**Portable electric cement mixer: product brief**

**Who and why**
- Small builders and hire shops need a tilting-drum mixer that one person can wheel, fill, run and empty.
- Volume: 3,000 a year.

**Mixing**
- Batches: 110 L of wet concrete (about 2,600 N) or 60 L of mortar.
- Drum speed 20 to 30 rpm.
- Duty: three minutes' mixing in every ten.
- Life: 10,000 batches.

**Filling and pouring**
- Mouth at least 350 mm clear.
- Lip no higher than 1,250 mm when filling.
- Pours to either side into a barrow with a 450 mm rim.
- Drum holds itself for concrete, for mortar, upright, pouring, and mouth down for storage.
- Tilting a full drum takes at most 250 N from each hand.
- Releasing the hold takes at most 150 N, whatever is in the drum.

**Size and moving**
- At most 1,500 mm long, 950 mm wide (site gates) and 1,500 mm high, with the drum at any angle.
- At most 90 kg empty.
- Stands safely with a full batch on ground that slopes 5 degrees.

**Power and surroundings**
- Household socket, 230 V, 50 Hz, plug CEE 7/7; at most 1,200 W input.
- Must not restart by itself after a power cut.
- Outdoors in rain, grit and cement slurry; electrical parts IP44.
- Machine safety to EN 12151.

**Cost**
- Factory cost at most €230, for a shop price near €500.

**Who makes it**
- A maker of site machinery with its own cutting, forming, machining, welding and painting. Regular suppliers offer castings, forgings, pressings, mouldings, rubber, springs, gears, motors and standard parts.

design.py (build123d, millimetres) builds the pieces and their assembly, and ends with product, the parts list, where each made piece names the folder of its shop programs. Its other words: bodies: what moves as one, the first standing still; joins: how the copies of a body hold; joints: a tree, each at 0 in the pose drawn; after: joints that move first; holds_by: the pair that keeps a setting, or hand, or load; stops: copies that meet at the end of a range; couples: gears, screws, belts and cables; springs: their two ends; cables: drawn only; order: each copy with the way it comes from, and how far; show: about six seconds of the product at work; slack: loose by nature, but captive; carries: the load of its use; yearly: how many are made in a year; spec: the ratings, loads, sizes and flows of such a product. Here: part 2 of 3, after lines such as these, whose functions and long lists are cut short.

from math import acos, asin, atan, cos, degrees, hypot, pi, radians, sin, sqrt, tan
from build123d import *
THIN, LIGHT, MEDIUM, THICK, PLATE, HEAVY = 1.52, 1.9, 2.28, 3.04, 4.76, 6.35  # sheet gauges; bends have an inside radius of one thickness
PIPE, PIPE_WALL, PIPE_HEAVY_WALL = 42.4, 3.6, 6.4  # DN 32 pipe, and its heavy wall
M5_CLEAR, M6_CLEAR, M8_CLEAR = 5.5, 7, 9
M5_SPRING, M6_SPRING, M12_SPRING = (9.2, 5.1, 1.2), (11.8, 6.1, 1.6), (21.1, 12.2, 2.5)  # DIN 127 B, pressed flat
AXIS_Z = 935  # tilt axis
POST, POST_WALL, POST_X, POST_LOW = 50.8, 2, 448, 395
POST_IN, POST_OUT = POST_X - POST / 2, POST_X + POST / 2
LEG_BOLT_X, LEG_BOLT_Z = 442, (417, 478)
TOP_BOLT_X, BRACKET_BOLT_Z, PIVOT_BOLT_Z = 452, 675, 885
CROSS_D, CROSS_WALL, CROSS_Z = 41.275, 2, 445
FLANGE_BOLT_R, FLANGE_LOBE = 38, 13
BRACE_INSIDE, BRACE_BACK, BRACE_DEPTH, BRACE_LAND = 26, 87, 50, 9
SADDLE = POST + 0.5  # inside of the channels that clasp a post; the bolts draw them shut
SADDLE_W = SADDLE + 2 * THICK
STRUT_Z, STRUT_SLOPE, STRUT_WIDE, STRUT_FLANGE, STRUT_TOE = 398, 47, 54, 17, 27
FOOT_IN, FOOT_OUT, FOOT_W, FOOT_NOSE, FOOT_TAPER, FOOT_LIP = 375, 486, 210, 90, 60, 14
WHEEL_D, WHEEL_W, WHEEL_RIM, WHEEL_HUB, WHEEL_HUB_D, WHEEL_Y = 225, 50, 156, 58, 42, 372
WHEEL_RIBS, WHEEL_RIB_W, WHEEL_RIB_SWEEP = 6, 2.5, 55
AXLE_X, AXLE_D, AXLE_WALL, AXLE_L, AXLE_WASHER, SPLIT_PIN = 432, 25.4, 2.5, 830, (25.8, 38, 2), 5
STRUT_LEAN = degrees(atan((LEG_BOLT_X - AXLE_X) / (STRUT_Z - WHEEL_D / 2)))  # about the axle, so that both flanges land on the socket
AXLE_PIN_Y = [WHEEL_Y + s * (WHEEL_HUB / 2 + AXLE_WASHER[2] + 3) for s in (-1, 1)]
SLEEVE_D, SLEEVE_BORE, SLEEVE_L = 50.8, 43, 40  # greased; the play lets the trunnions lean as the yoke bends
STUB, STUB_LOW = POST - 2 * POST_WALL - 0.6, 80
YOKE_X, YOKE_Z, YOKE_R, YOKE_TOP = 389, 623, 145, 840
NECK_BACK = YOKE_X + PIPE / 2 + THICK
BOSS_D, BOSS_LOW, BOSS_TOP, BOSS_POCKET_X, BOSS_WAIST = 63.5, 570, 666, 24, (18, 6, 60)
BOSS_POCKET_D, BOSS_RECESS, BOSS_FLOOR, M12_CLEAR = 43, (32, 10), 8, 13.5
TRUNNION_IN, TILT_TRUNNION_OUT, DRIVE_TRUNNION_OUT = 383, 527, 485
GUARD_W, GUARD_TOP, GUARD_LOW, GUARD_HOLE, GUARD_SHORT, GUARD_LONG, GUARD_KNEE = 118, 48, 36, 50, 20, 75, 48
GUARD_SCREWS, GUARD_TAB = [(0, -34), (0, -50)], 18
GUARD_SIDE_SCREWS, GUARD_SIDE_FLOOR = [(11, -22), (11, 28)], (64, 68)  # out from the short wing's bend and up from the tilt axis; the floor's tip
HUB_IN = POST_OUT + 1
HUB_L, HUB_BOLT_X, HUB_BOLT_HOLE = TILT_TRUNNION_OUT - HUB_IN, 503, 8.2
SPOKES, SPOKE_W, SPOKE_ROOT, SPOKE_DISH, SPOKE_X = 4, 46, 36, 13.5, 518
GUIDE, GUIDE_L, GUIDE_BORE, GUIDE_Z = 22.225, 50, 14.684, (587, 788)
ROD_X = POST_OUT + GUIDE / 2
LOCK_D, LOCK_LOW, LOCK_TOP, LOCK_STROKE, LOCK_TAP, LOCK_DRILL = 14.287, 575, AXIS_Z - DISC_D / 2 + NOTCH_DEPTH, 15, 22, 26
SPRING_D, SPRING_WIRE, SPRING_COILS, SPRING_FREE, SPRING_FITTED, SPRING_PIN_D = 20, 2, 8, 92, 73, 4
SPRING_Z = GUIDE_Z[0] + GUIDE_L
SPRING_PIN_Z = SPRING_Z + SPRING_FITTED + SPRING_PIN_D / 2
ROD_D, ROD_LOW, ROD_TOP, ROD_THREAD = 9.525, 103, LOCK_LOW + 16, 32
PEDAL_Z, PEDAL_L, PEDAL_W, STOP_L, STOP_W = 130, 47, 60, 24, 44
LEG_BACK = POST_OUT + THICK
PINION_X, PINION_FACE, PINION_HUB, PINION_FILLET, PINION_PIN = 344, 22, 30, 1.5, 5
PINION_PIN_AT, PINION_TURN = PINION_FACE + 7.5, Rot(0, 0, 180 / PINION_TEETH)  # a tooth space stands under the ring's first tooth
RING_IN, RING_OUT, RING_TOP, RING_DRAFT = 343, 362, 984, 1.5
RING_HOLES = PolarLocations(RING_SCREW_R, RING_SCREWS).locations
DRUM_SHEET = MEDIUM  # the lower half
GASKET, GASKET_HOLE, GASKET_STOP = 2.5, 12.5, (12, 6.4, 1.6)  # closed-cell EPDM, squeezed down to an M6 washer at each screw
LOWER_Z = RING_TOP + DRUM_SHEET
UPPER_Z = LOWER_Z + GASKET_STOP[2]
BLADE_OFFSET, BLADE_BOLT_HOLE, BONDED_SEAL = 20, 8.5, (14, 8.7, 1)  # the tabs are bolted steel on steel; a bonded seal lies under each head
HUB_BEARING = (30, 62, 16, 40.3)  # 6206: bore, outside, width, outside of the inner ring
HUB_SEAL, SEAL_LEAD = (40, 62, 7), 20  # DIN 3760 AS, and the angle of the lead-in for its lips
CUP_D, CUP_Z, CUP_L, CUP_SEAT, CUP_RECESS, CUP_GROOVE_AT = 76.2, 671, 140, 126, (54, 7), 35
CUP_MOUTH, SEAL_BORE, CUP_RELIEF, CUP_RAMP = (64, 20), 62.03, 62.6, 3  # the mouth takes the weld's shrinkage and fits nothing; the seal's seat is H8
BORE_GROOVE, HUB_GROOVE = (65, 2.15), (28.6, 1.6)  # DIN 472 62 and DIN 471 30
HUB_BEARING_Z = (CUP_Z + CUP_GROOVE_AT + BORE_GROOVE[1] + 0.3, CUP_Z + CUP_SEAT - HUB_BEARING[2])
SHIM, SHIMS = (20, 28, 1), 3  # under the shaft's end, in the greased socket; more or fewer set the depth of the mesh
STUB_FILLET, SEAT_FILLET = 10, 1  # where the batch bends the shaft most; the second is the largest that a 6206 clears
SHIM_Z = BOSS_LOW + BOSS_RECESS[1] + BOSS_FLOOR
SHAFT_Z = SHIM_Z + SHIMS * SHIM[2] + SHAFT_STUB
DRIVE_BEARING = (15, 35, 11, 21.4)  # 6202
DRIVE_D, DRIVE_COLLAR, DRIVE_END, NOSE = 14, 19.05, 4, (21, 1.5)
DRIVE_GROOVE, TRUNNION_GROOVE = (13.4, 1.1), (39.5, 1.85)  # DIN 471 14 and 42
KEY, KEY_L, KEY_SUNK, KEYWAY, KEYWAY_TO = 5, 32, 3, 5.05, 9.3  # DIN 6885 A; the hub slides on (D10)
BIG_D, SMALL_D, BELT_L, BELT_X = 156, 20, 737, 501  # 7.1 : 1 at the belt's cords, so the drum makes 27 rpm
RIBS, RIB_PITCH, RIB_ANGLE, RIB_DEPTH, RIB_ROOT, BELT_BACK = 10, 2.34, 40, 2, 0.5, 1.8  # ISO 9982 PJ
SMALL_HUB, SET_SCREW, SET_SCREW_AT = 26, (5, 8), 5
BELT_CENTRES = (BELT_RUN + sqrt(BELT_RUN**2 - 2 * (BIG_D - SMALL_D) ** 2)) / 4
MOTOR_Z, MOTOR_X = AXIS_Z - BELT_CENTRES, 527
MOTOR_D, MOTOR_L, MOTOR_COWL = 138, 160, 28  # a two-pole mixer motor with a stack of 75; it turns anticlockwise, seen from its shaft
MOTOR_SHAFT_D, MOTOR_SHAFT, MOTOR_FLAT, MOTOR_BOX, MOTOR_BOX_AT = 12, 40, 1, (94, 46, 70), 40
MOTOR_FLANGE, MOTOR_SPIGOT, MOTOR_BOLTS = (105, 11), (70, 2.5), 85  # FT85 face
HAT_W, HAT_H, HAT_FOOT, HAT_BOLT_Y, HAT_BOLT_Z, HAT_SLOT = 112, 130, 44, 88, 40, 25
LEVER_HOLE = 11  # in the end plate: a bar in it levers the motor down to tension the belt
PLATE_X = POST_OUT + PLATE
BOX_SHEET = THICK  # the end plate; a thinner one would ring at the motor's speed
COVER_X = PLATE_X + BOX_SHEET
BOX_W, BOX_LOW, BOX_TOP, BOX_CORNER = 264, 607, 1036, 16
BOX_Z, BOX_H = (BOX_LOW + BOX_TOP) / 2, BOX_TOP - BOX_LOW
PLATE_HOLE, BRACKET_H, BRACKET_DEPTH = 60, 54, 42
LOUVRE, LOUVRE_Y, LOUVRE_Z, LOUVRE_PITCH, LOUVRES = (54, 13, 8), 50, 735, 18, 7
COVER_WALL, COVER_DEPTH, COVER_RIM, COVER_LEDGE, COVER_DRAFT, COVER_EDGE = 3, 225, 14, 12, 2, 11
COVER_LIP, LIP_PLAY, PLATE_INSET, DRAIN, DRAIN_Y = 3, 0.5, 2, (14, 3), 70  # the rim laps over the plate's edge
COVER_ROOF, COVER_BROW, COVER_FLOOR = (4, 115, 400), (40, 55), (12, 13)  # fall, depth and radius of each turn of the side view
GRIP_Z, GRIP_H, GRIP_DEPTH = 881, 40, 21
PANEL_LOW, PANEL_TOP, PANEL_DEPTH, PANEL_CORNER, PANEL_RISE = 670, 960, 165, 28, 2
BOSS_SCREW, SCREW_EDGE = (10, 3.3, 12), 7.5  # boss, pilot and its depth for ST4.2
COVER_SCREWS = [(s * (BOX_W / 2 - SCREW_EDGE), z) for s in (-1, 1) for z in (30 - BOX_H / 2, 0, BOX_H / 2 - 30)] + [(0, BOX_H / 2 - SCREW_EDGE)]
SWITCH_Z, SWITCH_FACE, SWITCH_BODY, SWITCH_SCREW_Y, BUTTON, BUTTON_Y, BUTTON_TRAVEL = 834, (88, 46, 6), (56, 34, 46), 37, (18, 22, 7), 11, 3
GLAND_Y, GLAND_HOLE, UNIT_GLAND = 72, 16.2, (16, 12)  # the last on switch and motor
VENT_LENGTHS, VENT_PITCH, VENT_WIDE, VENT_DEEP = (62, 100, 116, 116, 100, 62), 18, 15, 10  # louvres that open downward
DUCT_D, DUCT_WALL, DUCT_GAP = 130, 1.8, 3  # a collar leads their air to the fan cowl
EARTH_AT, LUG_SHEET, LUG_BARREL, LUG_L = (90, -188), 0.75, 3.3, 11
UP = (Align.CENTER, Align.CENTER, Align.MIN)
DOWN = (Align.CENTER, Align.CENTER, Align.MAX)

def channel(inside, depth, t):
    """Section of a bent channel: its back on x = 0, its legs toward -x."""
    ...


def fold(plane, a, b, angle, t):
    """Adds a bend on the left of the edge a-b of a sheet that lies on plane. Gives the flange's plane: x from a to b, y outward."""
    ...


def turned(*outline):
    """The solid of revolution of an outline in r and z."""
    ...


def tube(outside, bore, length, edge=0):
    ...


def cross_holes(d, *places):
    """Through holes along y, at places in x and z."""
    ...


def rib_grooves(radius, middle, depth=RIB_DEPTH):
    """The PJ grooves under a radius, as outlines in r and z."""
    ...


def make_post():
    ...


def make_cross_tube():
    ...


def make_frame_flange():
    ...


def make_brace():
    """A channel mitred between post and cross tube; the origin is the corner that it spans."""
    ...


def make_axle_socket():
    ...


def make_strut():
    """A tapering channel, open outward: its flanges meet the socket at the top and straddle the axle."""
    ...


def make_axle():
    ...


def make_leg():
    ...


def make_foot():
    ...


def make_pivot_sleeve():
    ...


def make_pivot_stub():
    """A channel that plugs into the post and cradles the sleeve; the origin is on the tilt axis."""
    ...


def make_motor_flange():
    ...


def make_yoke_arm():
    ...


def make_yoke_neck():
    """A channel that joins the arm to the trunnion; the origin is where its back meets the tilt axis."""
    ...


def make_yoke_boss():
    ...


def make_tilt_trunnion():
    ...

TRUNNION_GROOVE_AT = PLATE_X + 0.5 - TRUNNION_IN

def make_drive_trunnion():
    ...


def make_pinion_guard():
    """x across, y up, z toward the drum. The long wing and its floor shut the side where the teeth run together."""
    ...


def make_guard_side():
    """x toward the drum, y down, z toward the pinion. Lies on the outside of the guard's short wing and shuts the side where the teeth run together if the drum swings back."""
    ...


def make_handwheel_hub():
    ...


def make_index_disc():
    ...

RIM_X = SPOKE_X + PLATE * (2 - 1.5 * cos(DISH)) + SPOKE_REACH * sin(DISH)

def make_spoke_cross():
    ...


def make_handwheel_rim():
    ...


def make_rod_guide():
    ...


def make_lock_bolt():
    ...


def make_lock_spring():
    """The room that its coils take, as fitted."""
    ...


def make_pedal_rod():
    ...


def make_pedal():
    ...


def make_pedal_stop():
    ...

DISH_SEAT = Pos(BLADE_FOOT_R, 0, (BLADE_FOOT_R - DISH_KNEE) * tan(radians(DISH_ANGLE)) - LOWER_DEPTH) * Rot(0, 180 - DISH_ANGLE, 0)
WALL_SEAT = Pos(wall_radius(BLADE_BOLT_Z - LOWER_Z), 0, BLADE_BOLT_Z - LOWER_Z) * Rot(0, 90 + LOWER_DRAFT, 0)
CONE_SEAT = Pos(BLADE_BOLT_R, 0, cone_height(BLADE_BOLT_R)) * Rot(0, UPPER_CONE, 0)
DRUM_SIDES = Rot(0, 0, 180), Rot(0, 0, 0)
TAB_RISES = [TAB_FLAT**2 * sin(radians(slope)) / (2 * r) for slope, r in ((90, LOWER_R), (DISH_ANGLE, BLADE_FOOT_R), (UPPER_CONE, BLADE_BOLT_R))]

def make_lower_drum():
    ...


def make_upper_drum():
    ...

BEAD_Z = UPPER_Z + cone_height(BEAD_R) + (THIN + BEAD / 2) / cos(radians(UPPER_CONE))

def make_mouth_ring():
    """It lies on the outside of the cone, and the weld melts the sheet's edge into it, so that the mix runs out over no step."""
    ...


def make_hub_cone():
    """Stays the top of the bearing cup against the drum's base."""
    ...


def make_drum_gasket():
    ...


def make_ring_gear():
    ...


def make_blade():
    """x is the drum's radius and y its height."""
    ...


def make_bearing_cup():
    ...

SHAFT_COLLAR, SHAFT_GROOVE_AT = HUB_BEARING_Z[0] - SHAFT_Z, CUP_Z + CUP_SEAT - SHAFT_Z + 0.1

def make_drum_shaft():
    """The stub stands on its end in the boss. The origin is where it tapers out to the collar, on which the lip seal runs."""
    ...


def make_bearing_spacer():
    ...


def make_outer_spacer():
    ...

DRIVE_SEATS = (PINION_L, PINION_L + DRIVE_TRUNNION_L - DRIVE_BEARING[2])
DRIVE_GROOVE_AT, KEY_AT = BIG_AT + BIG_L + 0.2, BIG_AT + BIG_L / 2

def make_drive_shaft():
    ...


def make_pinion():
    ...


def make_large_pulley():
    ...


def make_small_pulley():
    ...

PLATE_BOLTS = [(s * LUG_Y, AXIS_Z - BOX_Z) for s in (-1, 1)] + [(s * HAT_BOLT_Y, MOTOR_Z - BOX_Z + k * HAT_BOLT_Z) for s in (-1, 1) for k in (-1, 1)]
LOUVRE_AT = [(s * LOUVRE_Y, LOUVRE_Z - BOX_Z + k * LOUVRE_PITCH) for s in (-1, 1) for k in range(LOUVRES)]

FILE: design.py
PLATE_HOLES = (PLATE_HOLE, [(0, AXIS_Z - BOX_Z)]), (M8_CLEAR, PLATE_BOLTS), (4.8, COVER_SCREWS), (M5_CLEAR, [EARTH_AT]), (LEVER_HOLE, [(0, MOTOR_Z - BOX_Z + HAT_H / 2 + 4)])

PLATE_OUTLINE = BOX_W - 2 * PLATE_INSET, BOX_H - 2 * PLATE_INSET, BOX_CORNER - PLATE_INSET


def make_end_plate():
    """x across, y up, z toward the post."""
    length, wide, high = LOUVRE
    with BuildPart() as hood:
        with BuildSketch(Plane.XZ.offset(wide / 2)):
            Trapezoid(length, high, 45, align=(Align.CENTER, Align.MIN))
        extrude(amount=-wide)
        split(bisect_by=Plane((0, wide / 2, 0), z_dir=(0, high, wide)), keep=Keep.BOTTOM)
    with BuildPart() as plate:
        with BuildSketch():
            RectangleRounded(*PLATE_OUTLINE)
            for d, places in PLATE_HOLES:
                with Locations(*places):
                    Circle(d / 2, mode=Mode.SUBTRACT)
        extrude(amount=BOX_SHEET)
        with Locations(*LOUVRE_AT):
            add(Pos(0, 0, BOX_SHEET) * hood.part)
            add(hood.part, mode=Mode.SUBTRACT)
    return plate.part


def make_post_bracket():
    with BuildPart() as bracket:
        with BuildSketch():
            add(channel(SADDLE, BRACKET_DEPTH, THICK))
        extrude(amount=BRACKET_H / 2, both=True)
        fillet(bracket.edges().filter_by(Axis.Y).group_by(Axis.X)[0], 6)
        add(cross_holes(M8_CLEAR, (TOP_BOLT_X - PLATE_X, 0)), mode=Mode.SUBTRACT)
    return bracket.part


def make_motor_bracket():
    """A hat section: the motor bolts under z = 0, and the slotted feet set the belt's tension.."""
    t, half = THICK, HAT_H / 2
    with BuildPart() as bracket:
        with BuildSketch():
            Rectangle(HAT_W / 2 - 2 * t, HAT_H, align=(Align.MAX, Align.CENTER))
        extrude(amount=t)
        side, height = fold(Plane.XY, (2 * t - HAT_W / 2, -half), (2 * t - HAT_W / 2, half), 90, t), MOTOR_X - COVER_X - 4 * t
        with BuildSketch(side):
            Rectangle(HAT_H, height, align=Align.MIN)
        extrude(amount=t)
        with BuildSketch(fold(side, (0, height), (HAT_H, height), -90, t)) as foot:
            Rectangle(HAT_H, HAT_FOOT, align=Align.MIN)
            fillet(foot.vertices().group_by(Axis.Y)[-1], 5)
            with Locations(*[(half + k * HAT_BOLT_Z, HAT_BOLT_Y - HAT_W / 2 - t) for k in (-1, 1)]):
                SlotOverall(HAT_SLOT, M8_CLEAR, mode=Mode.SUBTRACT)
        extrude(amount=t)
        mirror(about=Plane.YZ)
        with BuildSketch():
            Circle(MOTOR_SPIGOT[0] / 2 + 0.2)
            with PolarLocations(MOTOR_BOLTS / 2, 4, 45):
                Circle(M6_CLEAR / 2)
        extrude(amount=t, mode=Mode.SUBTRACT)
    return bracket.part


def cover_louvre(length, inset):
    """A wedge sunk into the cover's end, deepest at its top. There the outer and the inner wedge share one face, which leaves the opening."""
    with BuildPart() as wedge:
        with BuildSketch(Plane.XZ.offset(VENT_WIDE / 2)):
            with Locations((0, -inset)):
                Trapezoid(length, VENT_DEEP, 70, align=(Align.CENTER, Align.MIN), rotation=180)
        extrude(amount=-VENT_WIDE)
        split(bisect_by=Plane((0, -VENT_WIDE / 2, -inset), z_dir=(0, VENT_DEEP, VENT_WIDE)), keep=Keep.TOP)
        split(bisect_by=Plane((0, VENT_WIDE / 2, 0), z_dir=Vector(0, 1, 0).rotate(Axis.X, -5)), keep=Keep.BOTTOM)
    return wedge.part


def cover_body(inset):
    """The cover's outside, or the room inside it when inset by the wall. x across, y up, z out from the rim."""
    top, half = BOX_H / 2 - COVER_LEDGE, BOX_W / 2 - COVER_LEDGE
    side = Plane((half - inset, 0, 0), x_dir=(0, 1, 0), z_dir=Vector(1, 0, 0).rotate(Axis.Y, -COVER_DRAFT))
    with BuildPart() as body:
        with BuildSketch(Plane.YZ):
            with BuildLine() as line:
                corners = (top, -COVER_RIM), (top - COVER_ROOF[0], COVER_ROOF[1]), (top - COVER_BROW[0], COVER_DEPTH), (COVER_FLOOR[0] - top, COVER_DEPTH), (-top, -COVER_RIM)
                FilletPolyline(*corners, radius=(COVER_ROOF[2], COVER_BROW[1], COVER_FLOOR[1]))
                Line(corners[-1], corners[0])
            make_face()
            if inset:
                offset(amount=-inset)
        extrude(amount=BOX_W, both=True)
        split(bisect_by=Plane.XY, keep=Keep.TOP)
        split(bisect_by=side, keep=Keep.BOTTOM)
        fillet(body.faces().sort_by(Axis.X)[-1].edges().filter_by(lambda e: e.center().Z > 1), COVER_EDGE - inset)
        with BuildSketch(side):
            with Locations(((PANEL_LOW + PANEL_TOP) / 2 - BOX_Z, 0)):
                RectangleRounded(PANEL_TOP - PANEL_LOW - inset, 2 * PANEL_DEPTH - inset, PANEL_CORNER)
        extrude(amount=PANEL_RISE, taper=55)
        split(bisect_by=Plane.XY, keep=Keep.TOP)
        split(bisect_by=Plane.YZ, keep=Keep.TOP)
        mirror(about=Plane.YZ)
        with BuildSketch(Plane.XY.offset(-COVER_LIP)):
            RectangleRounded(BOX_W - 2 * inset, BOX_H - 2 * inset, BOX_CORNER - inset)
        rim = extrude(amount=COVER_LIP + COVER_RIM - inset, taper=COVER_DRAFT, mode=Mode.PRIVATE)
        add(rim.fillet(1.5 * COVER_WALL - inset, rim.faces().sort_by(Axis.Z)[-1].edges()))
        with BuildSketch(Plane.YZ) as grip:
            with Locations((GRIP_Z - BOX_Z, COVER_DEPTH - GRIP_DEPTH - inset)):
                Trapezoid(GRIP_H - 4 + 2 * inset, 2 * GRIP_DEPTH, 90 + 2 * COVER_DRAFT, align=(Align.CENTER, Align.MIN))
            fillet(grip.vertices().group_by(Axis.Y)[0], 2 + inset)
        extrude(amount=BOX_W, both=True, mode=Mode.SUBTRACT)
        for row, length in zip(GridLocations(0, VENT_PITCH, 1, len(VENT_LENGTHS)), VENT_LENGTHS):
            add(Pos(0, MOTOR_Z - BOX_Z, COVER_DEPTH) * row * cover_louvre(length, inset), mode=Mode.SUBTRACT)
    return body.part

def cover_room():
    """What the core forms: the room, less the screw bosses and the air collar, with the plate's rebate, the drains, the pilot holes and the windows in the end."""
    boss, pilot, deep = BOSS_SCREW
    floor = COVER_DEPTH - COVER_WALL
    with BuildPart() as room:
        add(cover_body(COVER_WALL))
        with Locations(*COVER_SCREWS):
            Cone(boss / 2, boss / 2 + 0.4, COVER_RIM - COVER_WALL, align=UP, mode=Mode.SUBTRACT)
            Cone(pilot / 2 + 0.06, pilot / 2 - 0.06, deep, align=UP)
        with Locations(*[(s * SWITCH_SCREW_Y, SWITCH_Z - BOX_Z, floor) for s in (-1, 1)]):
            Cone(3.5, 3.8, 7, align=DOWN, mode=Mode.SUBTRACT)
            Cylinder(2.7 / 2, 14)  # pilot for ST3.5
        with BuildSketch(Plane.XY.offset(floor)):
            with Locations((0, SWITCH_Z - BOX_Z)):
                RectangleRounded(SWITCH_BODY[0] + 1, SWITCH_BODY[1] + 1, 1)
            with Locations((-GLAND_Y, SWITCH_Z - BOX_Z)):
                Circle(GLAND_HOLE / 2)
        extrude(amount=COVER_WALL)
        with BuildSketch(Plane.XY.offset(floor)):
            with Locations((0, MOTOR_Z - BOX_Z)):
                Circle(DUCT_D / 2 + DUCT_WALL)
                Circle(DUCT_D / 2, mode=Mode.SUBTRACT)
        extrude(amount=MOTOR_X + MOTOR_L + DUCT_GAP - COVER_X - floor, taper=1, mode=Mode.SUBTRACT)
        with BuildSketch():
            RectangleRounded(*PLATE_OUTLINE)
            offset(amount=LIP_PLAY)
        extrude(amount=-COVER_LIP, taper=-COVER_DRAFT)
        with BuildSketch(Plane((0, -BOX_H / 2, -COVER_LIP), x_dir=(1, 0, 0), z_dir=Vector(0, -1, 0).rotate(Axis.X, -COVER_DRAFT))):
            with GridLocations(2 * DRAIN_Y, 0, 2, 1):
                Trapezoid(DRAIN[0], COVER_LIP + DRAIN[1], 80, align=(Align.CENTER, Align.MIN))
        extrude(amount=-2 * COVER_WALL)
        with Locations((0, 0, -COVER_LIP)):
            Box(BOX_W, BOX_H, COVER_LIP + COVER_DEPTH, align=UP, mode=Mode.INTERSECT)
    return room.part


def make_cover():
    with BuildPart() as cover:
        add(cover_body(0))
        add(cover_room(), mode=Mode.SUBTRACT)
    return cover.part


# ---------------------------------------------------------------- bought parts
def hexagon(flats, height):
    with BuildPart() as part:
        with BuildSketch():
            RegularPolygon(flats / 2, 6, major_radius=False)
        extrude(amount=height)
        r, c = flats / 2, 0.06 * flats
        add(turned((0, 0), (r, 0), (1.16 * r, c), (1.16 * r, height - c), (r, height), (0, height)), mode=Mode.INTERSECT)
    return part.part


def make_hex_bolt(d, length, flats, head):
    with BuildPart() as bolt:
        add(hexagon(flats, head))
        Cylinder(d / 2, length, align=DOWN)
    return bolt.part


def make_round_screw(d, length, across, head, key=0):
    """A button head with a socket for that key, or a pan head with a cross recess."""
    with BuildPart() as screw:
        with BuildSketch(Plane.XZ):
            with BuildLine():
                rim = (across / 2, head * (0.15 if key else 0.45))
                Polyline((across / 5, head), (0, head), (0, -length), (d / 2, -length), (d / 2, 0), (across / 2, 0), rim)
                RadiusArc(rim, (across / 5, head), -0.6 * across)
            make_face()
        revolve(axis=Axis.Z)
        with BuildSketch(Plane.XY.offset(head)):
            if key:
                RegularPolygon(key / 2, 6, major_radius=False)
            else:
                with PolarLocations(0, 2, angular_range=180):
                    Rectangle(across / 2, d / 5)
        extrude(amount=-0.6 * head, mode=Mode.SUBTRACT)
    return screw.part


def make_nut(d, flats, height, collar=0):
    with BuildPart() as nut:
        add(hexagon(flats, height))
        Cylinder(0.45 * flats, height + collar, align=UP)
        Hole(d / 2)
    return nut.part


def make_set_screw(d, length):
    with BuildPart() as screw:
        Cylinder(d / 2, length, align=DOWN)
        with BuildSketch():
            RegularPolygon(d / 4, 6, major_radius=False)
        extrude(amount=-d / 2, mode=Mode.SUBTRACT)
    return screw.part


def make_bearing(bore, outside, width, land, corner=0):
    """Inner ring, and outer ring with its seals and its row of balls."""
    pitch, ball = (bore + outside) / 4, 0.15 * (outside - bore)
    with BuildPart() as inner:
        add(tube(land, bore, width))
        if corner:
            chamfer(inner.edges().filter_by(GeomType.CIRCLE).group_by(SortBy.RADIUS)[0], corner)
        with Locations((0, 0, width / 2)):
            Torus(pitch, ball + 0.02, mode=Mode.SUBTRACT)
    with BuildPart() as outer:
        add(tube(outside, land + 0.6, width, 0.3))
        with Locations((0, 0, width / 2)):
            Torus(pitch, ball)
    return inner.part, outer.part


def make_shaft_circlip(groove, t, lug, b, hole, wide, gap):
    inner, across = groove / 2, (gap + wide) / 2
    with BuildPart() as ring:
        with BuildSketch() as flat:
            with Locations((0, 0.2 * b)):
                Circle(inner + 0.8 * b)
            with Locations((-across, -0.6 * inner), (across, -0.6 * inner)):
                Rectangle(wide, inner + lug, align=(Align.CENTER, Align.MAX))
            Circle(inner + lug, mode=Mode.INTERSECT)
            Circle(inner, mode=Mode.SUBTRACT)
            Rectangle(gap, inner + 2 * lug, align=(Align.CENTER, Align.MAX), mode=Mode.SUBTRACT)
            fillet(flat.vertices(), 0.15 * b)
            with Locations(*[(s * across, -sqrt((inner + lug - hole) ** 2 - across**2)) for s in (-1, 1)]):
                Circle(hole / 2, mode=Mode.SUBTRACT)
        extrude(amount=t)
    return ring.part


def make_bore_circlip(groove, t, lug, b, hole, gap):
    outer, across = groove / 2, gap / 2 + hole
    reach = outer - lug + hole
    turn = asin(across / reach)
    with BuildPart() as ring:
        with BuildSketch() as flat:
            Circle(outer + b)
            with Locations((0, -0.2 * b)):
                Circle(outer - 0.8 * b, mode=Mode.SUBTRACT)
            with Locations(Rot(0, 0, degrees(turn)) * Pos(-gap / 4, -outer)):
                Rectangle(2 * hole + gap / 2, 2 * lug)
            mirror(about=Plane.YZ)
            Circle(outer, mode=Mode.INTERSECT)
            Rectangle(gap, groove, align=(Align.CENTER, Align.MAX), mode=Mode.SUBTRACT)
            fillet(flat.vertices(), 0.2 * b)
            with Locations(*[(s * across, -reach * cos(turn)) for s in (-1, 1)]):
                Circle(hole / 2, mode=Mode.SUBTRACT)
        extrude(amount=t)
    return ring.part

def make_spring_pin(d, length, taper):
    with BuildPart() as pin:
        with Locations((0, 0, -length / 2)):
            Cylinder(d / 2, length)
            chamfer(pin.edges().filter_by(GeomType.CIRCLE), taper, 0.1 * d)
            Cylinder(0.3 * d, length, mode=Mode.SUBTRACT)
            Box(0.12 * d, d, length, align=(Align.CENTER, Align.MAX, Align.CENTER), mode=Mode.SUBTRACT)
    return pin.part


def make_split_pin():
    """5 x 40, its eye standing on z = 0 and its legs opened under the axle."""
    wire = 0.45 * SPLIT_PIN
    with BuildPart() as pin:
        with Locations((0, 0, wire)):
            Cylinder(wire, AXLE_D + 2.5 * wire, align=DOWN)
        with Locations(Pos(0, 0, 2.2 * wire) * Rot(90, 0, 0)):
            Torus(1.5 * wire, wire / 2)
        with Locations(*[Pos(0, 0, -AXLE_D - wire / 2) * Rot(0, s * 140, 0) for s in (-1, 1)]):
            Box(wire, 1.6 * wire, 12, align=UP)
    return pin.part


def make_pipe_plug():
    """Its head lies on z = 0."""
    bore = PIPE - 2 * PIPE_WALL
    with BuildPart() as plug:
        Cylinder(PIPE / 2 - 0.3, 3, align=UP)
        fillet(plug.edges().sort_by(Axis.Z)[-1], 2)
        with Locations((0, 0, -12)):
            add(tube(bore - 1, bore - 6, 12))
        with Locations(*[(0, 0, -z) for z in (4, 7, 10)]):
            add(tube(bore + 0.8, bore - 2, 1))  # soft ribs, squeezed in the pipe
    return plug.part


def make_key():
    with BuildPart() as key:
        with BuildSketch():
            SlotOverall(KEY_L, KEY)
        extrude(amount=KEY)
    return key.part


def make_lip_seal():
    r, out, w = HUB_SEAL[0] / 2, HUB_SEAL[1] / 2 + 0.1, HUB_SEAL[2]  # its rubber coat is squeezed in the bore
    return turned((r, 0), (out, 0), (out, w), (out - 3, w), (out - 3, 2), (r + 2.5, 2), (r + 2.5, w), (r + 1.5, w), (r, w - 2), (r + 1.5, 2))


def make_wheel_centre():
    rim, hub, half = WHEEL_RIM / 2, WHEEL_HUB_D / 2, WHEEL_W / 2
    swirl = Edge.make_tangent_arc((hub - 3, 0), (1, 0.3), Vector(rim - 14, 0).rotate(Axis.Z, WHEEL_RIB_SWEEP))
    with BuildPart() as ribs:
        with BuildSketch():
            with PolarLocations(0, WHEEL_RIBS):
                SlotArc(swirl, WHEEL_RIB_W)
        extrude(amount=half)
        add(turned((0, 0), (rim, 0), (0, 18)), mode=Mode.INTERSECT)
    with BuildPart() as centre:
        with BuildSketch(Plane.XZ) as section:
            Polygon((AXLE_WASHER[0] / 2, 0), (rim, 0), (rim, half - 3), (rim - 4, half - 3), (rim - 13, 3), (rim - 22, 3), (hub + 8, 9), (hub, 14), (hub - 2, WHEEL_HUB / 2), (AXLE_WASHER[0] / 2, WHEEL_HUB / 2), align=None)
            fillet(section.vertices().filter_by(lambda v: 0 < v.Y < 15), 7)
        revolve(axis=Axis.Z)
        add(ribs.part)
        mirror(about=Plane.XY)
    return centre.part


def make_wheel_tyre():
    with BuildPart() as tyre:
        with BuildSketch(Plane.XZ) as section:
            with Locations((WHEEL_RIM / 2, 0)):
                Rectangle((WHEEL_D - WHEEL_RIM) / 2, WHEEL_W, align=(Align.MIN, Align.CENTER))
            fillet(section.vertices().group_by(Axis.X)[-1], 16)
            fillet(section.vertices().group_by(Axis.X)[0], 5)
            with Locations(*[(WHEEL_D / 2, y) for y in (-7, 0, 7)]):
                Rectangle(4, 2, mode=Mode.SUBTRACT)  # tread grooves
        revolve(axis=Axis.Z)
    return tyre.part


def make_belt():
    """Round the large pulley at the origin and the small one along +x."""
    big, small = BIG_D / 2, SMALL_D / 2
    way = Vector(1, 0).rotate(Axis.Z, degrees(acos((big - small) / BELT_CENTRES)))
    a, b = way * big, way * small + (BELT_CENTRES, 0)
    ribs = [p for rib in rib_grooves(0, 0, RIB_DEPTH - 0.4) for p in rib]
    with BuildPart() as belt:
        with BuildLine() as path:
            Line(a, b)
            ThreePointArc(b, (BELT_CENTRES + small, 0), (b.X, -b.Y))
            Line((b.X, -b.Y), (a.X, -a.Y))
            ThreePointArc((a.X, -a.Y), (-big, 0), a)
        with BuildSketch(Plane(a, x_dir=way, z_dir=b - a)):
            Polygon((BELT_BACK, ribs[0][1]), *ribs, (BELT_BACK, ribs[-1][1]), align=None)
        sweep(path=path.wire())
    return belt.part


MOTOR_GLAND = (-32, MOTOR_D / 2 + 15, -MOTOR_BOX_AT - MOTOR_BOX[2])


def make_motor():
    """The flange's face lies on z = 0; the closed terminal box, which holds the capacitor, faces +y, and its gland points away from the belt."""
    r, front = MOTOR_D / 2, MOTOR_FLANGE[1]
    with BuildPart() as motor:
        Cylinder(MOTOR_SPIGOT[0] / 2, MOTOR_SPIGOT[1], align=UP)
        Cylinder(MOTOR_FLANGE[0] / 2, front, align=DOWN)
        with PolarLocations(MOTOR_BOLTS / 2, 4, 45):
            Cylinder(6 / 2, front, align=DOWN, mode=Mode.SUBTRACT)
        with BuildSketch(Plane.XY.offset(-front)):
            Circle(r - 8)
            with PolarLocations(r - 6, 24):
                Rectangle(12, 3)
        extrude(amount=front + MOTOR_COWL - MOTOR_L)
        with Locations((0, 0, -MOTOR_L)):
            Cylinder(r, MOTOR_COWL, align=UP)
        with Locations((0, r - 10, -MOTOR_BOX_AT)):
            Box(*MOTOR_BOX, align=(Align.CENTER, Align.MIN, Align.MAX))
        with Locations(MOTOR_GLAND):
            Cylinder(UNIT_GLAND[0] / 2, UNIT_GLAND[1], align=DOWN)
        Cylinder(MOTOR_SHAFT_D / 2 + 0.05, 2 * (MOTOR_L - 20), mode=Mode.SUBTRACT)
    return motor.part


def make_motor_shaft():
    with BuildPart() as shaft:
        with Locations((0, 0, MOTOR_SHAFT)):
            Cylinder(MOTOR_SHAFT_D / 2, MOTOR_SHAFT + MOTOR_L - 21, align=DOWN)
        with Locations((MOTOR_SHAFT_D / 2, 0, THICK + SET_SCREW_AT)):
            Box(2 * MOTOR_FLAT, MOTOR_SHAFT_D, SET_SCREW[0] + 2, mode=Mode.SUBTRACT)
    return shaft.part


SWITCH_GLANDS = [(x, 8, -SWITCH_BODY[2]) for x in (-14, 14)]


def make_switch():
    with BuildPart() as switch:
        with BuildSketch():
            RectangleRounded(*SWITCH_FACE[:2], 5)
            with GridLocations(2 * SWITCH_SCREW_Y, 0, 2, 1):
                Circle(2, mode=Mode.SUBTRACT)
        extrude(amount=SWITCH_FACE[2])
        Box(*SWITCH_BODY, align=DOWN)
        with Locations(*SWITCH_GLANDS):
            Cylinder(UNIT_GLAND[0] / 2, UNIT_GLAND[1], align=DOWN)
        with Locations(*[(s * BUTTON_Y, 0, SWITCH_FACE[2]) for s in (-1, 1)]):
            Box(BUTTON[0] + 0.4, BUTTON[1] + 0.4, BUTTON_TRAVEL + 2, align=DOWN, mode=Mode.SUBTRACT)
    return switch.part


def make_button():
    with BuildPart() as button:
        Box(*BUTTON, align=UP)
        fillet(button.faces().sort_by(Axis.Z)[-1].edges(), 1.5)
    return button.part


def make_ring_terminal():
    with BuildPart() as terminal:
        with BuildSketch():
            Circle(4)
            Rectangle(LUG_L - 4, LUG_BARREL - 0.5, align=(Align.MIN, Align.CENTER))
            Circle(5.3 / 2, mode=Mode.SUBTRACT)
        extrude(amount=LUG_SHEET)
        with Locations(Pos(LUG_L, 0, LUG_BARREL / 2) * Rot(0, -90, 0)):
            add(tube(LUG_BARREL, LUG_BARREL - 2 * LUG_SHEET, 4.8))
    return terminal.part


def make_gland():
    with BuildPart() as gland:
        add(turned((0, -8), (8, -8), (8, 0), (7.6, 0), (7.6, 7), (10.6, 7), (10.6, 19), (7.6, 25), (0, 25)))
        add(hexagon(19, 3.5))
        Hole(4.2)
    return gland.part


def make_plug():
    """CEE 7/7; its face lies on z = 0 and the cord leaves along +z."""
    with BuildPart() as plug:
        add(turned((0, 0), (18.4, 0), (18.4, 17.5), (19.75, 17.5), (19.75, 21.5), (9, 38), (5.5, 62), (0, 62)))
        with GridLocations(19, 0, 2, 1):
            Cylinder(2.4, 19, align=DOWN)
    return plug.part


# ---------------------------------------------------------------- places
def at(origin, z, x):
    return Location(Plane(origin, x_dir=x, z_dir=z))


X, Y, Z = Vector(1, 0, 0), Vector(0, 1, 0), Vector(0, 0, 1)
MOTOR_END = Rot(0, 0, 180)
ENDS = MOTOR_END, Rot(0, 0, 0)
on_axis = lambda x: at((x, 0, AXIS_Z), X, -Z)  # on the tilt axis, pointing outward
on_drive = lambda x: at((-x, 0, AXIS_Z), -X, Z)  # the same at the motor end
WHEELS = [at((-AXLE_X, s * WHEEL_Y, WHEEL_D / 2), Y, X) for s in (-1, 1)]
SHAFT_BOLT_Z = BOSS_LOW + BOSS_RECESS[1] - M12_SPRING[2]
PLATE_AT = at((-COVER_X, 0, BOX_Z), X, Y)
COVER_AT = at((-COVER_X, 0, BOX_Z), -X, -Y)
MOTOR_AT = at((-MOTOR_X, 0, MOTOR_Z), X, Y)
EARTH_SEAT = PLATE_AT * at((*EARTH_AT, 0), -Z, -X)  # masked from paint and greased, as are the seats of motor flange and post bracket, which earth yoke and stand
GUARD_SIDE_AT = at((THIN - NECK_BACK, -GUARD_W / 2 - 3 * THIN, AXIS_Z + GUARD_TOP), Y, X)
GUARD_SEATS = [(at((-NECK_BACK - THIN, y, AXIS_Z + z), -X, Y), THIN + THICK) for y, z in GUARD_SCREWS]  # with the grip
GUARD_SEATS += [(GUARD_SIDE_AT * Pos(out, GUARD_TOP - z, 0) * Rot(180, 0, 0), 2 * THIN) for out, z in GUARD_SIDE_SCREWS]
MOTOR_SEATS = [MOTOR_AT * Pos(0, 0, THICK) * place for place in PolarLocations(MOTOR_BOLTS / 2, 4, 45)]
SWITCH_AT = COVER_AT * Pos(0, SWITCH_Z - BOX_Z, COVER_DEPTH)
GLAND_AT = SWITCH_AT * Pos(-GLAND_Y, 0, 0)
PLUG = Pos(-COVER_X - COVER_DEPTH + 10, BOX_W / 2 + 22, 650)  # hangs behind the cover

# M8 bolts: the seat of the head, with z pointing away from the work, and the grip
LONG_BOLTS = [(at((s * LEG_BOLT_X, -SADDLE_W / 2, z), -Y, X), SADDLE_W) for s in (-1, 1) for z in LEG_BOLT_Z]
LONG_BOLTS += [(at((-TOP_BOLT_X, -SADDLE_W / 2, BRACKET_BOLT_Z), -Y, X), SADDLE_W)]
PIVOT_BOLTS = [(at((s * TOP_BOLT_X, -POST / 2, PIVOT_BOLT_Z), -Y, X), POST) for s in (-1, 1)] + [(Pos(HUB_BOLT_X, 0, AXIS_Z + SLEEVE_D / 2), SLEEVE_D)]
FLANGE_BOLTS = [(at((-PLATE, 0, CROSS_Z), -X, -Z) * Rot(0, 0, 120 * k) * Pos(FLANGE_BOLT_R, 0, 0), 2 * PLATE) for k in range(3)]
SHORT_BOLTS = [(PLATE_AT * Pos(*p, 0) * Rot(180, 0, 0), BOX_SHEET + PLATE) for p in PLATE_BOLTS[:2]]
SHORT_BOLTS += [(PLATE_AT * Pos(*p, BOX_SHEET), BOX_SHEET + THICK) for p in PLATE_BOLTS[2:]]
BLADE_SEATS = zip((LOWER_Z, LOWER_Z, UPPER_Z), (WALL_SEAT, DISH_SEAT, CONE_SEAT), (DRUM_SHEET, DRUM_SHEET, THIN), TAB_RISES)
BLADE_BOLTS = [(side * Pos(0, 0, z) * seat * Pos(0, 0, t + BONDED_SEAL[2]), BONDED_SEAL[2] + t + rise + THICK) for z, seat, t, rise in BLADE_SEATS for side in DRUM_SIDES]
M8_KINDS = {"Long bolt": LONG_BOLTS, "Pivot bolt": PIVOT_BOLTS, "Flange bolt": FLANGE_BOLTS, "Short bolt": SHORT_BOLTS, "Blade bolt": BLADE_BOLTS}
M8_BOLTS = sum(M8_KINDS.values(), [])
WASHER_AT = [seat * Pos(0, 0, -grip) * Rot(180, 0, 0) for seat, grip in M8_BOLTS]

if __name__ == "__main__":
    post, cross_tube, frame_flange, brace, strut = make_post(), make_cross_tube(), make_frame_flange(), make_brace(), make_strut()
    sleeve, stub, arm, neck, guide, blade = make_pivot_sleeve(), make_pivot_stub(), make_yoke_arm(), make_yoke_neck(), make_rod_guide(), make_blade()
    centre, tyre, split_pin, button = make_wheel_centre(), make_wheel_tyre(), make_split_pin(), make_button()
    hub_inner, hub_outer = make_bearing(*HUB_BEARING, SEAT_FILLET)
    drive_inner, drive_outer = make_bearing(*DRIVE_BEARING)
    axle_washer, washer, seal_washer = tube(AXLE_WASHER[1], AXLE_WASHER[0], AXLE_WASHER[2]), tube(16, 8.4, 1.6), tube(*BONDED_SEAL)
    long_bolt, pivot_bolt, blade_bolt = [make_round_screw(8, length, 14, 4.4, key=5) for length in (70, 65, 20)]
    flange_bolt, short_bolt, motor_bolt, nut = make_hex_bolt(8, 25, 13, 5.3), make_hex_bolt(8, 20, 13, 5.3), make_hex_bolt(6, 12, 10, 4), make_nut(8, 13, 6.8, 2.4)
    ring_screw, small_screw = make_round_screw(6, 16, 12, 4.6), make_round_screw(5, 12, 9.5, 2.75, key=3)
    small_nut, shim = make_nut(5, 8, 4.7, 1.5), tube(SHIM[1], SHIM[0], SHIM[2])
    spring_washer, gasket_stop, pipe_plug = tube(*M6_SPRING), tube(*GASKET_STOP), make_pipe_plug()
    cover_screw, switch_screw = make_round_screw(4.2, 13, 8, 3.5), make_round_screw(3.5, 16, 6.6, 2.9)

    assembly = Compound(children=[
        *[end * Pos(POST_X, 0, POST_LOW) * post for end in ENDS],  # Post
        *[end * at((PLATE, 0, CROSS_Z), X, -Z) * cross_tube for end in ENDS],  # Cross tube
        *[end * at((0, 0, CROSS_Z), X, -Z) * frame_flange for end in ENDS],  # Frame flange
        *[end * Pos(POST_IN, 0, CROSS_Z + sqrt(CROSS_D**2 - BRACE_INSIDE**2) / 2) * Rot(0, -135, 0) * brace for end in ENDS],  # Brace
        MOTOR_END * Pos(LEG_BACK, 0, 0) * make_axle_socket(),  # Axle socket-1
        *[Pos(-AXLE_X, 0, WHEEL_D / 2) * Rot(0, -STRUT_LEAN, 0) * side * Pos(0, SADDLE_W / 2, STRUT_Z - WHEEL_D / 2) * Rot(-STRUT_SLOPE, 0, 0) * strut for side in ENDS],  # Strut
        at((-AXLE_X, -AXLE_L / 2, WHEEL_D / 2), Y, X) * make_axle(),  # Axle-1
        *[wheel * centre for wheel in WHEELS],  # Wheel centre
        *[wheel * tyre for wheel in WHEELS],  # Wheel tyre
        *[wheel * Pos(0, 0, s * (WHEEL_HUB + AXLE_WASHER[2] + 0.6) / 2 - AXLE_WASHER[2] / 2) * axle_washer for wheel, out in zip(WHEELS, (-1, 1)) for s in (-out, out)],  # Axle washer
        *[Pos(-AXLE_X, s * y, (WHEEL_D + AXLE_D) / 2) * split_pin for s in (-1, 1) for y in AXLE_PIN_Y],  # Split pin
        Pos(LEG_BACK, 0, 0) * make_leg(),  # Leg-1
        Pos(FOOT_IN, 0, 0) * make_foot(),  # Foot-1
        Pos(ROD_X, 0, PEDAL_Z - LOCK_STROKE - HEAVY) * make_pedal_stop(),  # Pedal stop-1
        *[Pos(ROD_X, 0, z) * guide for z in GUIDE_Z],  # Rod guide
        Pos(ROD_X, 0, LOCK_LOW) * make_lock_bolt(),  # Lock bolt-1
        Pos(ROD_X, 0, SPRING_Z) * make_lock_spring(),  # Lock spring-1
        at((ROD_X, 12, SPRING_PIN_Z), Y, X) * make_spring_pin(SPRING_PIN_D, 24, 0.75),  # Spring seat pin-1
        Pos(ROD_X, 0, ROD_LOW) * make_pedal_rod(),  # Pedal rod-1
        Pos(ROD_X, 0, LOCK_LOW - 8.4) * Rot(0, 0, 30) * make_nut(10, 16, 8.4),  # Rod nut-1
        Pos(ROD_X, 0, PEDAL_Z) * make_pedal(),  # Pedal-1
        *[end * on_axis(POST_OUT - SLEEVE_L) * sleeve for end in ENDS],  # Pivot sleeve
        *[end * Pos(POST_X + STUB / 2, 0, AXIS_Z) * stub for end in ENDS],  # Pivot stub
        on_drive(POST_OUT) * make_motor_flange(),  # Motor flange-1
        Pos(0, 0, BOSS_LOW) * make_yoke_boss(),  # Yoke boss-1
        *[end * Pos(0, 0, YOKE_Z) * arm for end in ENDS],  # Yoke arm
        *[end * Pos(NECK_BACK, 0, AXIS_Z) * neck for end in ENDS],  # Yoke neck
        on_drive(TRUNNION_IN) * make_drive_trunnion(),  # Drive trunnion-1
        at((TRUNNION_IN, 0, AXIS_Z), X, Y) * make_tilt_trunnion(),  # Tilt trunnion-1
        *[place * pipe_plug for place in (Pos(-YOKE_X, 0, YOKE_TOP), Pos(YOKE_X, 0, YOKE_TOP), on_axis(TILT_TRUNNION_OUT))],  # Pipe plug
        on_drive(TRUNNION_IN + TRUNNION_GROOVE_AT) * make_shaft_circlip(TRUNNION_GROOVE[0], 1.75, 6.5, 4.5, 2.5, 5, 5.8),  # Trunnion circlip-1
        at((-NECK_BACK - THIN, 0, AXIS_Z), X, Y) * make_pinion_guard(),  # Pinion guard-1
        GUARD_SIDE_AT * make_guard_side(),  # Guard side-1
        *[seat * small_screw for seat, _ in GUARD_SEATS],  # Guard screw
        *[seat * Pos(0, 0, -grip) * Rot(180, 0, 0) * small_nut for seat, grip in GUARD_SEATS],  # Guard nut
        at((HUB_IN, 0, AXIS_Z), X, Y) * make_handwheel_hub(),  # Handwheel hub-1
        on_axis(ROD_X - HEAVY / 2) * make_index_disc(),  # Index disc-1
        on_axis(SPOKE_X) * make_spoke_cross(),  # Spoke cross-1

        on_axis(RIM_X) * make_handwheel_rim(),  # Handwheel rim-1
        Pos(0, 0, LOWER_Z) * make_lower_drum(),  # Lower drum-1
        Pos(0, 0, CUP_Z) * make_bearing_cup(),  # Bearing cup-1
        Pos(0, 0, CUP_Z + CUP_L) * make_hub_cone(),  # Hub cone-1
        Pos(0, 0, RING_TOP) * make_ring_gear(),  # Ring gear-1
        Pos(0, 0, (LOWER_Z + UPPER_Z - GASKET) / 2) * make_drum_gasket(),  # Drum gasket-1
        Pos(0, 0, UPPER_Z) * make_upper_drum(),  # Upper drum-1
        Pos(0, 0, BEAD_Z) * make_mouth_ring(),  # Mouth ring-1
        *[Pos(0, 0, LOWER_Z) * place * gasket_stop for place in RING_HOLES],  # Gasket stop washer
        *[Pos(0, 0, UPPER_Z + THIN) * place * spring_washer for place in RING_HOLES],  # Ring spring washer
        *[Pos(0, 0, UPPER_Z + THIN + M6_SPRING[2]) * place * ring_screw for place in RING_HOLES],  # Ring screw
        *[side * at((0, BLADE_OFFSET, UPPER_Z), -Y, X) * blade for side in DRUM_SIDES],  # Blade
        *[seat * Pos(0, 0, -BONDED_SEAL[2]) * seal_washer for seat, _ in BLADE_BOLTS],  # Sealing washer
        Pos(0, 0, SHAFT_Z) * make_drum_shaft(),  # Drum shaft-1
        *[Pos(0, 0, z) * hub_inner for z in HUB_BEARING_Z],  # Drum bearing inner ring
        *[Pos(0, 0, z) * hub_outer for z in HUB_BEARING_Z],  # Drum bearing outer ring
        Pos(0, 0, HUB_BEARING_Z[0] + HUB_BEARING[2]) * make_bearing_spacer(),  # Bearing spacer-1
        Pos(0, 0, HUB_BEARING_Z[0] + HUB_BEARING[2]) * make_outer_spacer(),  # Outer spacer-1
        Pos(0, 0, SHAFT_Z + SHAFT_GROOVE_AT) * make_shaft_circlip(HUB_GROOVE[0], 1.5, 5, 3.5, 2, 4, 4.2),  # Drum shaft circlip-1
        Pos(0, 0, CUP_Z + CUP_GROOVE_AT) * make_bore_circlip(BORE_GROOVE[0], 2, 7.3, 5.5, 2.5, 8.1),  # Bore circlip-1
        Pos(0, 0, CUP_Z + CUP_MOUTH[1] + CUP_RAMP + 1) * make_lip_seal(),  # Lip seal-1
        *[Pos(0, 0, SHIM_Z + k * SHIM[2]) * shim for k in range(SHIMS)],  # Mesh shim
        Pos(0, 0, SHAFT_BOLT_Z) * tube(*M12_SPRING),  # Shaft washer-1
        Pos(0, 0, SHAFT_BOLT_Z) * Rot(180, 0, 0) * make_hex_bolt(12, 35, 18, 7.5),  # Shaft bolt-1
        on_drive(PINION_X) * make_drive_shaft(),  # Drive shaft-1
        on_drive(PINION_X) * PINION_TURN.inverse() * make_pinion(),  # Pinion-1
        at((-PINION_X - PINION_PIN_AT, 14, AXIS_Z), Y, X) * make_spring_pin(PINION_PIN, 28, 1),  # Pinion pin-1
        *[on_drive(PINION_X + z) * drive_inner for z in DRIVE_SEATS],  # Drive bearing inner ring
        *[on_drive(PINION_X + z) * drive_outer for z in DRIVE_SEATS],  # Drive bearing outer ring
        Pos(-PINION_X - KEY_AT, 0, AXIS_Z + DRIVE_D / 2 - KEY_SUNK) * make_key(),  # Key-1
        on_drive(DRIVE_TRUNNION_OUT) * make_large_pulley(),  # Large pulley-1
        on_drive(PINION_X + DRIVE_GROOVE_AT) * make_shaft_circlip(DRIVE_GROOVE[0], 1, 3.5, 2.1, 1.7, 3.4, 3.3),  # Pulley circlip-1
        on_axis(-BELT_X) * make_belt(),  # Belt-1
        PLATE_AT * make_end_plate(),  # End plate-1
        MOTOR_END * Pos(PLATE_X, 0, BRACKET_BOLT_Z) * make_post_bracket(),  # Post bracket-1
        MOTOR_AT * make_motor_bracket(),  # Motor bracket-1
        MOTOR_AT * make_motor(),  # Motor-1
        MOTOR_AT * make_motor_shaft(),  # Motor shaft-1
        MOTOR_AT * Pos(0, 0, THICK) * make_small_pulley(),  # Small pulley-1
        MOTOR_AT * at((MOTOR_SHAFT_D / 2 - MOTOR_FLAT + SET_SCREW[1], 0, THICK + SET_SCREW_AT), X, Y) * make_set_screw(*SET_SCREW),  # Set screw-1
        *[seat * spring_washer for seat in MOTOR_SEATS],  # Motor spring washer
        *[seat * Pos(0, 0, M6_SPRING[2]) * motor_bolt for seat in MOTOR_SEATS],  # Motor bolt
        EARTH_SEAT * Pos(0, 0, -BOX_SHEET) * Rot(180, 0, 0) * small_screw,  # Earth screw-1
        EARTH_SEAT * make_ring_terminal(),  # Earth lug-1
        EARTH_SEAT * Pos(0, 0, LUG_SHEET) * tube(*M5_SPRING),  # Earth spring washer-1
        EARTH_SEAT * Pos(0, 0, LUG_SHEET + M5_SPRING[2]) * small_nut,  # Earth nut-1
        COVER_AT * make_cover(),  # Cover-1
        *[PLATE_AT * Pos(*p, BOX_SHEET) * cover_screw for p in COVER_SCREWS],  # Cover screw
        SWITCH_AT * make_switch(),  # Switch-1
        SWITCH_AT * Pos(-BUTTON_Y, 0, SWITCH_FACE[2] - 2) * button,  # Start button-1
        SWITCH_AT * Pos(BUTTON_Y, 0, SWITCH_FACE[2] - 2) * button,  # Stop button-1
        *[SWITCH_AT * Pos(s * SWITCH_SCREW_Y, 0, SWITCH_FACE[2]) * switch_screw for s in (-1, 1)],  # Switch screw
        GLAND_AT * make_gland(),  # Cable gland-1
        GLAND_AT * Pos(0, 0, -COVER_WALL - 2.8) * make_nut(16, 19, 2.8),  # Gland nut-1
        PLUG * make_plug(),  # Mains plug-1
        *[seat * long_bolt for seat, _ in LONG_BOLTS],  # Long bolt
        *[seat * pivot_bolt for seat, _ in PIVOT_BOLTS],  # Pivot bolt
        *[seat * flange_bolt for seat, _ in FLANGE_BOLTS],  # Flange bolt
        *[seat * short_bolt for seat, _ in SHORT_BOLTS],  # Short bolt
        *[seat * blade_bolt for seat, _ in BLADE_BOLTS],  # Blade bolt
        *[place * washer for place in WASHER_AT],  # Washer
        *[place * Pos(0, 0, 1.6) * nut for place in WASHER_AT],  # Lock nut
    ])


# ---------------------------------------------------------------- product
ORANGE, BLACK, ZINC = "#ee7418 paint", "black paint", "zinc steel"
S235, S355, DC01, C45, ALLOY = "mild steel S235", "structural steel S355", "steel DC01", "steel C45", "alloy steel 42CrMo4"
MADE = {
    (S235, ORANGE): ["Post", "Cross tube", "Frame flange", "Brace", "Rod guide", "Pivot sleeve", "Pivot stub", "Motor flange", "Handwheel hub", "Index disc", "Handwheel rim", "Bearing cup", "Mouth ring", "Blade"],
    (S355, ORANGE): ["Spoke cross"],  # this and the yoke necks are bent from S355MC, the cold-forming grade
    (DC01, ORANGE): ["Lower drum", "Upper drum", "Hub cone", "Pinion guard", "Guard side"],
    (S235, BLACK): ["Axle socket", "Strut", "Axle", "Leg", "Foot", "Pedal stop", "Post bracket"],
    (S355, BLACK): ["Yoke boss", "Yoke arm", "Yoke neck", "Drive trunnion", "Tilt trunnion"],
    (DC01, BLACK): ["End plate"],
    (S235, ZINC): ["Pedal", "Motor bracket"],
    (S355, ZINC): ["Pedal rod"],
    (ALLOY, ZINC): ["Lock bolt"],
    (C45, "grey steel"): ["Pinion"],
    (ALLOY, "blackened steel"): ["Drive shaft", "Drum shaft"],
    (S235, "blackened steel"): ["Bearing spacer", "Outer spacer"],
    ("free-cutting steel 11SMnPb30", ZINC): ["Small pulley"],
    ("spring steel", ZINC): ["Lock spring"],
    ("cast iron", ORANGE): ["Ring gear"],
    ("aluminium A380", "aluminium"): ["Large pulley"],
    ("foam", "black rubber"): ["Drum gasket"],  # closed-cell EPDM, which takes up no water
    ("PP V0", "#2a2d34 plastic"): ["Cover"],
}

STANDARD = {
    "Long bolt": "ISO7380 M8x70", "Pivot bolt": "ISO7380 M8x65", "Blade bolt": "ISO7380 M8x20", "Flange bolt": "ISO4017 M8x25", "Short bolt": "ISO4017 M8x20",
    "Washer": "ISO7089 M8", "Lock nut": "ISO7040 M8", "Shaft bolt": "ISO4017 M12x35", "Motor bolt": "ISO4017 M6x12", "Ring screw": "ISO7045 M6x16", "Gasket stop washer": "ISO7089 M6",
    "Guard screw": "ISO7380 M5x12", "Guard nut": "ISO7040 M5", "Earth screw": "ISO7380 M5x12", "Earth nut": "ISO7040 M5", "Set screw": "ISO4026 M5x8",
    "Rod nut": "ISO4032 M10", "Cover screw": "TAPPING 4.2x13", "Switch screw": "TAPPING 3.5x16", "Cable gland": "GLAND M16",
}
WHEEL = "solid wheel 225 x 50, bore 25.8, plain bearing, rubber, 200 kg"
MOTOR = "single-phase two-pole induction motor for mixers, 230 V 1000 W input, 0.7 kW out at S6 40%, 2750 rpm, FT85 face, IP44, with fan, run capacitor and 135 C thermostat on its own lead"
SWITCH = "two-pole no-volt release switch 230 V 16 A with a 6 A overload breaker and a coil terminal for the thermostat, in a closed IP54 box with two glands and gasket"
DRUM_BEARING = "sealed ball bearing 6206-2RS, 30 x 62 x 16"
PINION_BEARING = "sealed ball bearing 6202-2RS, 15 x 35 x 11"


def unit(name, material, finish, grams, **more):
    return {"bought": name, "material": material, "finish": finish, "grams": grams, **more}


def thread(male, d, pitch, start, end):
    return {"male": male, "d": d, "pitch": pitch, "from": list(start), "to": list(end)}


def copies(name, *numbers):
    return [f"{name}-{n}" for n in numbers]


def one(*names):
    return [name if name[-1].isdigit() or name[0] == "@" else f"{name}-1" for name in names]


def put(names, way=None, travel=0, **more):
    names = one(*names.split(", ")) if isinstance(names, str) else names
    return {"put": names, **({"from": list(way), "travel": travel} if way else {}), **more}


def group(name, *steps):
    return {"group": name, "steps": list(steps)}


def joined(how, *pairs):
    return [[*one(*pair.split(" + ")), how] for pair in pairs]


def nuts(part, name, *numbers):
    """The washers or nuts of these M8 bolts."""
    kinds = list(M8_KINDS)
    first = sum(len(M8_KINDS[kind]) for kind in kinds[:kinds.index(name)])
    return copies(part, *[first + n for n in numbers])


def bolted(name, *numbers, then=()):
    """The steps that fit these M8 bolts, which lie parallel, with their washers and nuts; then is the rest of a nut's way."""
    seat, grip = M8_KINDS[name][numbers[0] - 1]
    way = Plane(seat).z_dir
    return [put(copies(name, *numbers), way, grip + 18), *[put(nuts(part, name, *numbers), path=[list(move) for move in (way * -22, *then)]) for part in ("Washer", "Lock nut")]]


def sealed_bolt(n, *then):
    """A blade bolt goes in from outside with its seal under its head."""
    bolt, *inside = bolted("Blade bolt", n, then=then)
    return [group(f"blade bolt {n}", put(bolt["put"]), put(f"Sealing washer-{n}", -Vector(bolt["from"]), 25)), {**bolt, "put": [f"@blade bolt {n}"]}, *inside]


def wheel_steps(n, out):
    return [put([f"Split pin-{2 * n - 1}"], Z, 45), put([f"Axle washer-{2 * n - 1}"], out, 90), put([f"Wheel centre-{n}", f"Wheel tyre-{n}"], out, 90),
            put([f"Axle washer-{2 * n}"], out, 20), put([f"Split pin-{2 * n}"], Z, 45)]


def frame_half(n, out, *more):
    return group(f"frame half {n}", put(f"Post-{n}"), put(f"Cross tube-{n}", -out, 30), put(f"Frame flange-{n}", -out, 30), put(f"Brace-{n}", Z - out, 60), *more)


def wire(d, finish, *ends):
    return {"d": d, "finish": finish, "through": [["plug" if place is PLUG else "frame", list((place * Pos(*point)).position), list(way)] for place, point, way in ends]}


PLANNED = {
    "Lock bolt": {"threads": [thread(False, 10, 1.5, (0, 0, 0), (0, 0, LOCK_TAP))]},
    "Pedal rod": {"threads": [thread(True, 10, 1.5, (0, 0, ROD_TOP - ROD_LOW), (0, 0, ROD_TOP - ROD_LOW - ROD_THREAD))]},
}
CORD_END, SWITCH_END = [(SWITCH_AT, (x, y, z - UNIT_GLAND[1])) for x, y, z in SWITCH_GLANDS]
MOTOR_CABLE_END = MOTOR_AT, Vector(MOTOR_GLAND) - Z * UNIT_GLAND[1]
SIX = range(1, 7)
fastened = lambda name, *numbers: copies(name, *numbers) + nuts("Washer", name, *numbers) + nuts("Lock nut", name, *numbers)

product = {
    "name": "Portable electric cement mixer",
    "yearly": 3000,
    "pieces": {
        **{name: {"folder": name.lower().replace(" ", "_"), "material": material, "finish": finish, **PLANNED.get(name, {})} for (material, finish), names in MADE.items() for name in names},
        **{name: {"bought": size, **({"finish": ZINC} if size.startswith("ISO") else {})} for name, size in STANDARD.items()},
        "Wheel centre": unit(WHEEL, "PP", "#80868c plastic", 420),
        "Wheel tyre": unit(WHEEL, "rubber", "black rubber", 1150),
        "Axle washer": unit("machinery washer 25.8 x 38 x 2", "mild steel", ZINC, 10),
        "Split pin": unit("opened split pin ISO1234 5 x 40, zinc-plated steel", "mild steel", ZINC, 7, set=True),
        "Spring seat pin": unit("slotted spring pin ISO 8752 4 x 24, heavy duty, 11.24 kN", "spring steel", "oiled spring steel", 1.4),
        "Pinion pin": unit("slotted spring pin ISO 8752 5 x 28, heavy duty, 17.54 kN", "spring steel", "oiled spring steel", 2.6),
        "Trunnion circlip": unit("shaft circlip DIN 471 42 x 1.75, groove 39.5 x 1.85", "spring steel", "blackened spring steel", 6.5),
        "Drum shaft circlip": unit("shaft circlip DIN 471 30 x 1.5, groove 28.6 x 1.6", "spring steel", "blackened spring steel", 3.2),
        "Pulley circlip": unit("shaft circlip DIN 471 14 x 1, groove 13.4 x 1.1", "spring steel", "blackened spring steel", 0.6),
        "Bore circlip": unit("bore circlip DIN 472 62 x 2, groove 65 x 2.15", "spring steel", "blackened spring steel", 12),
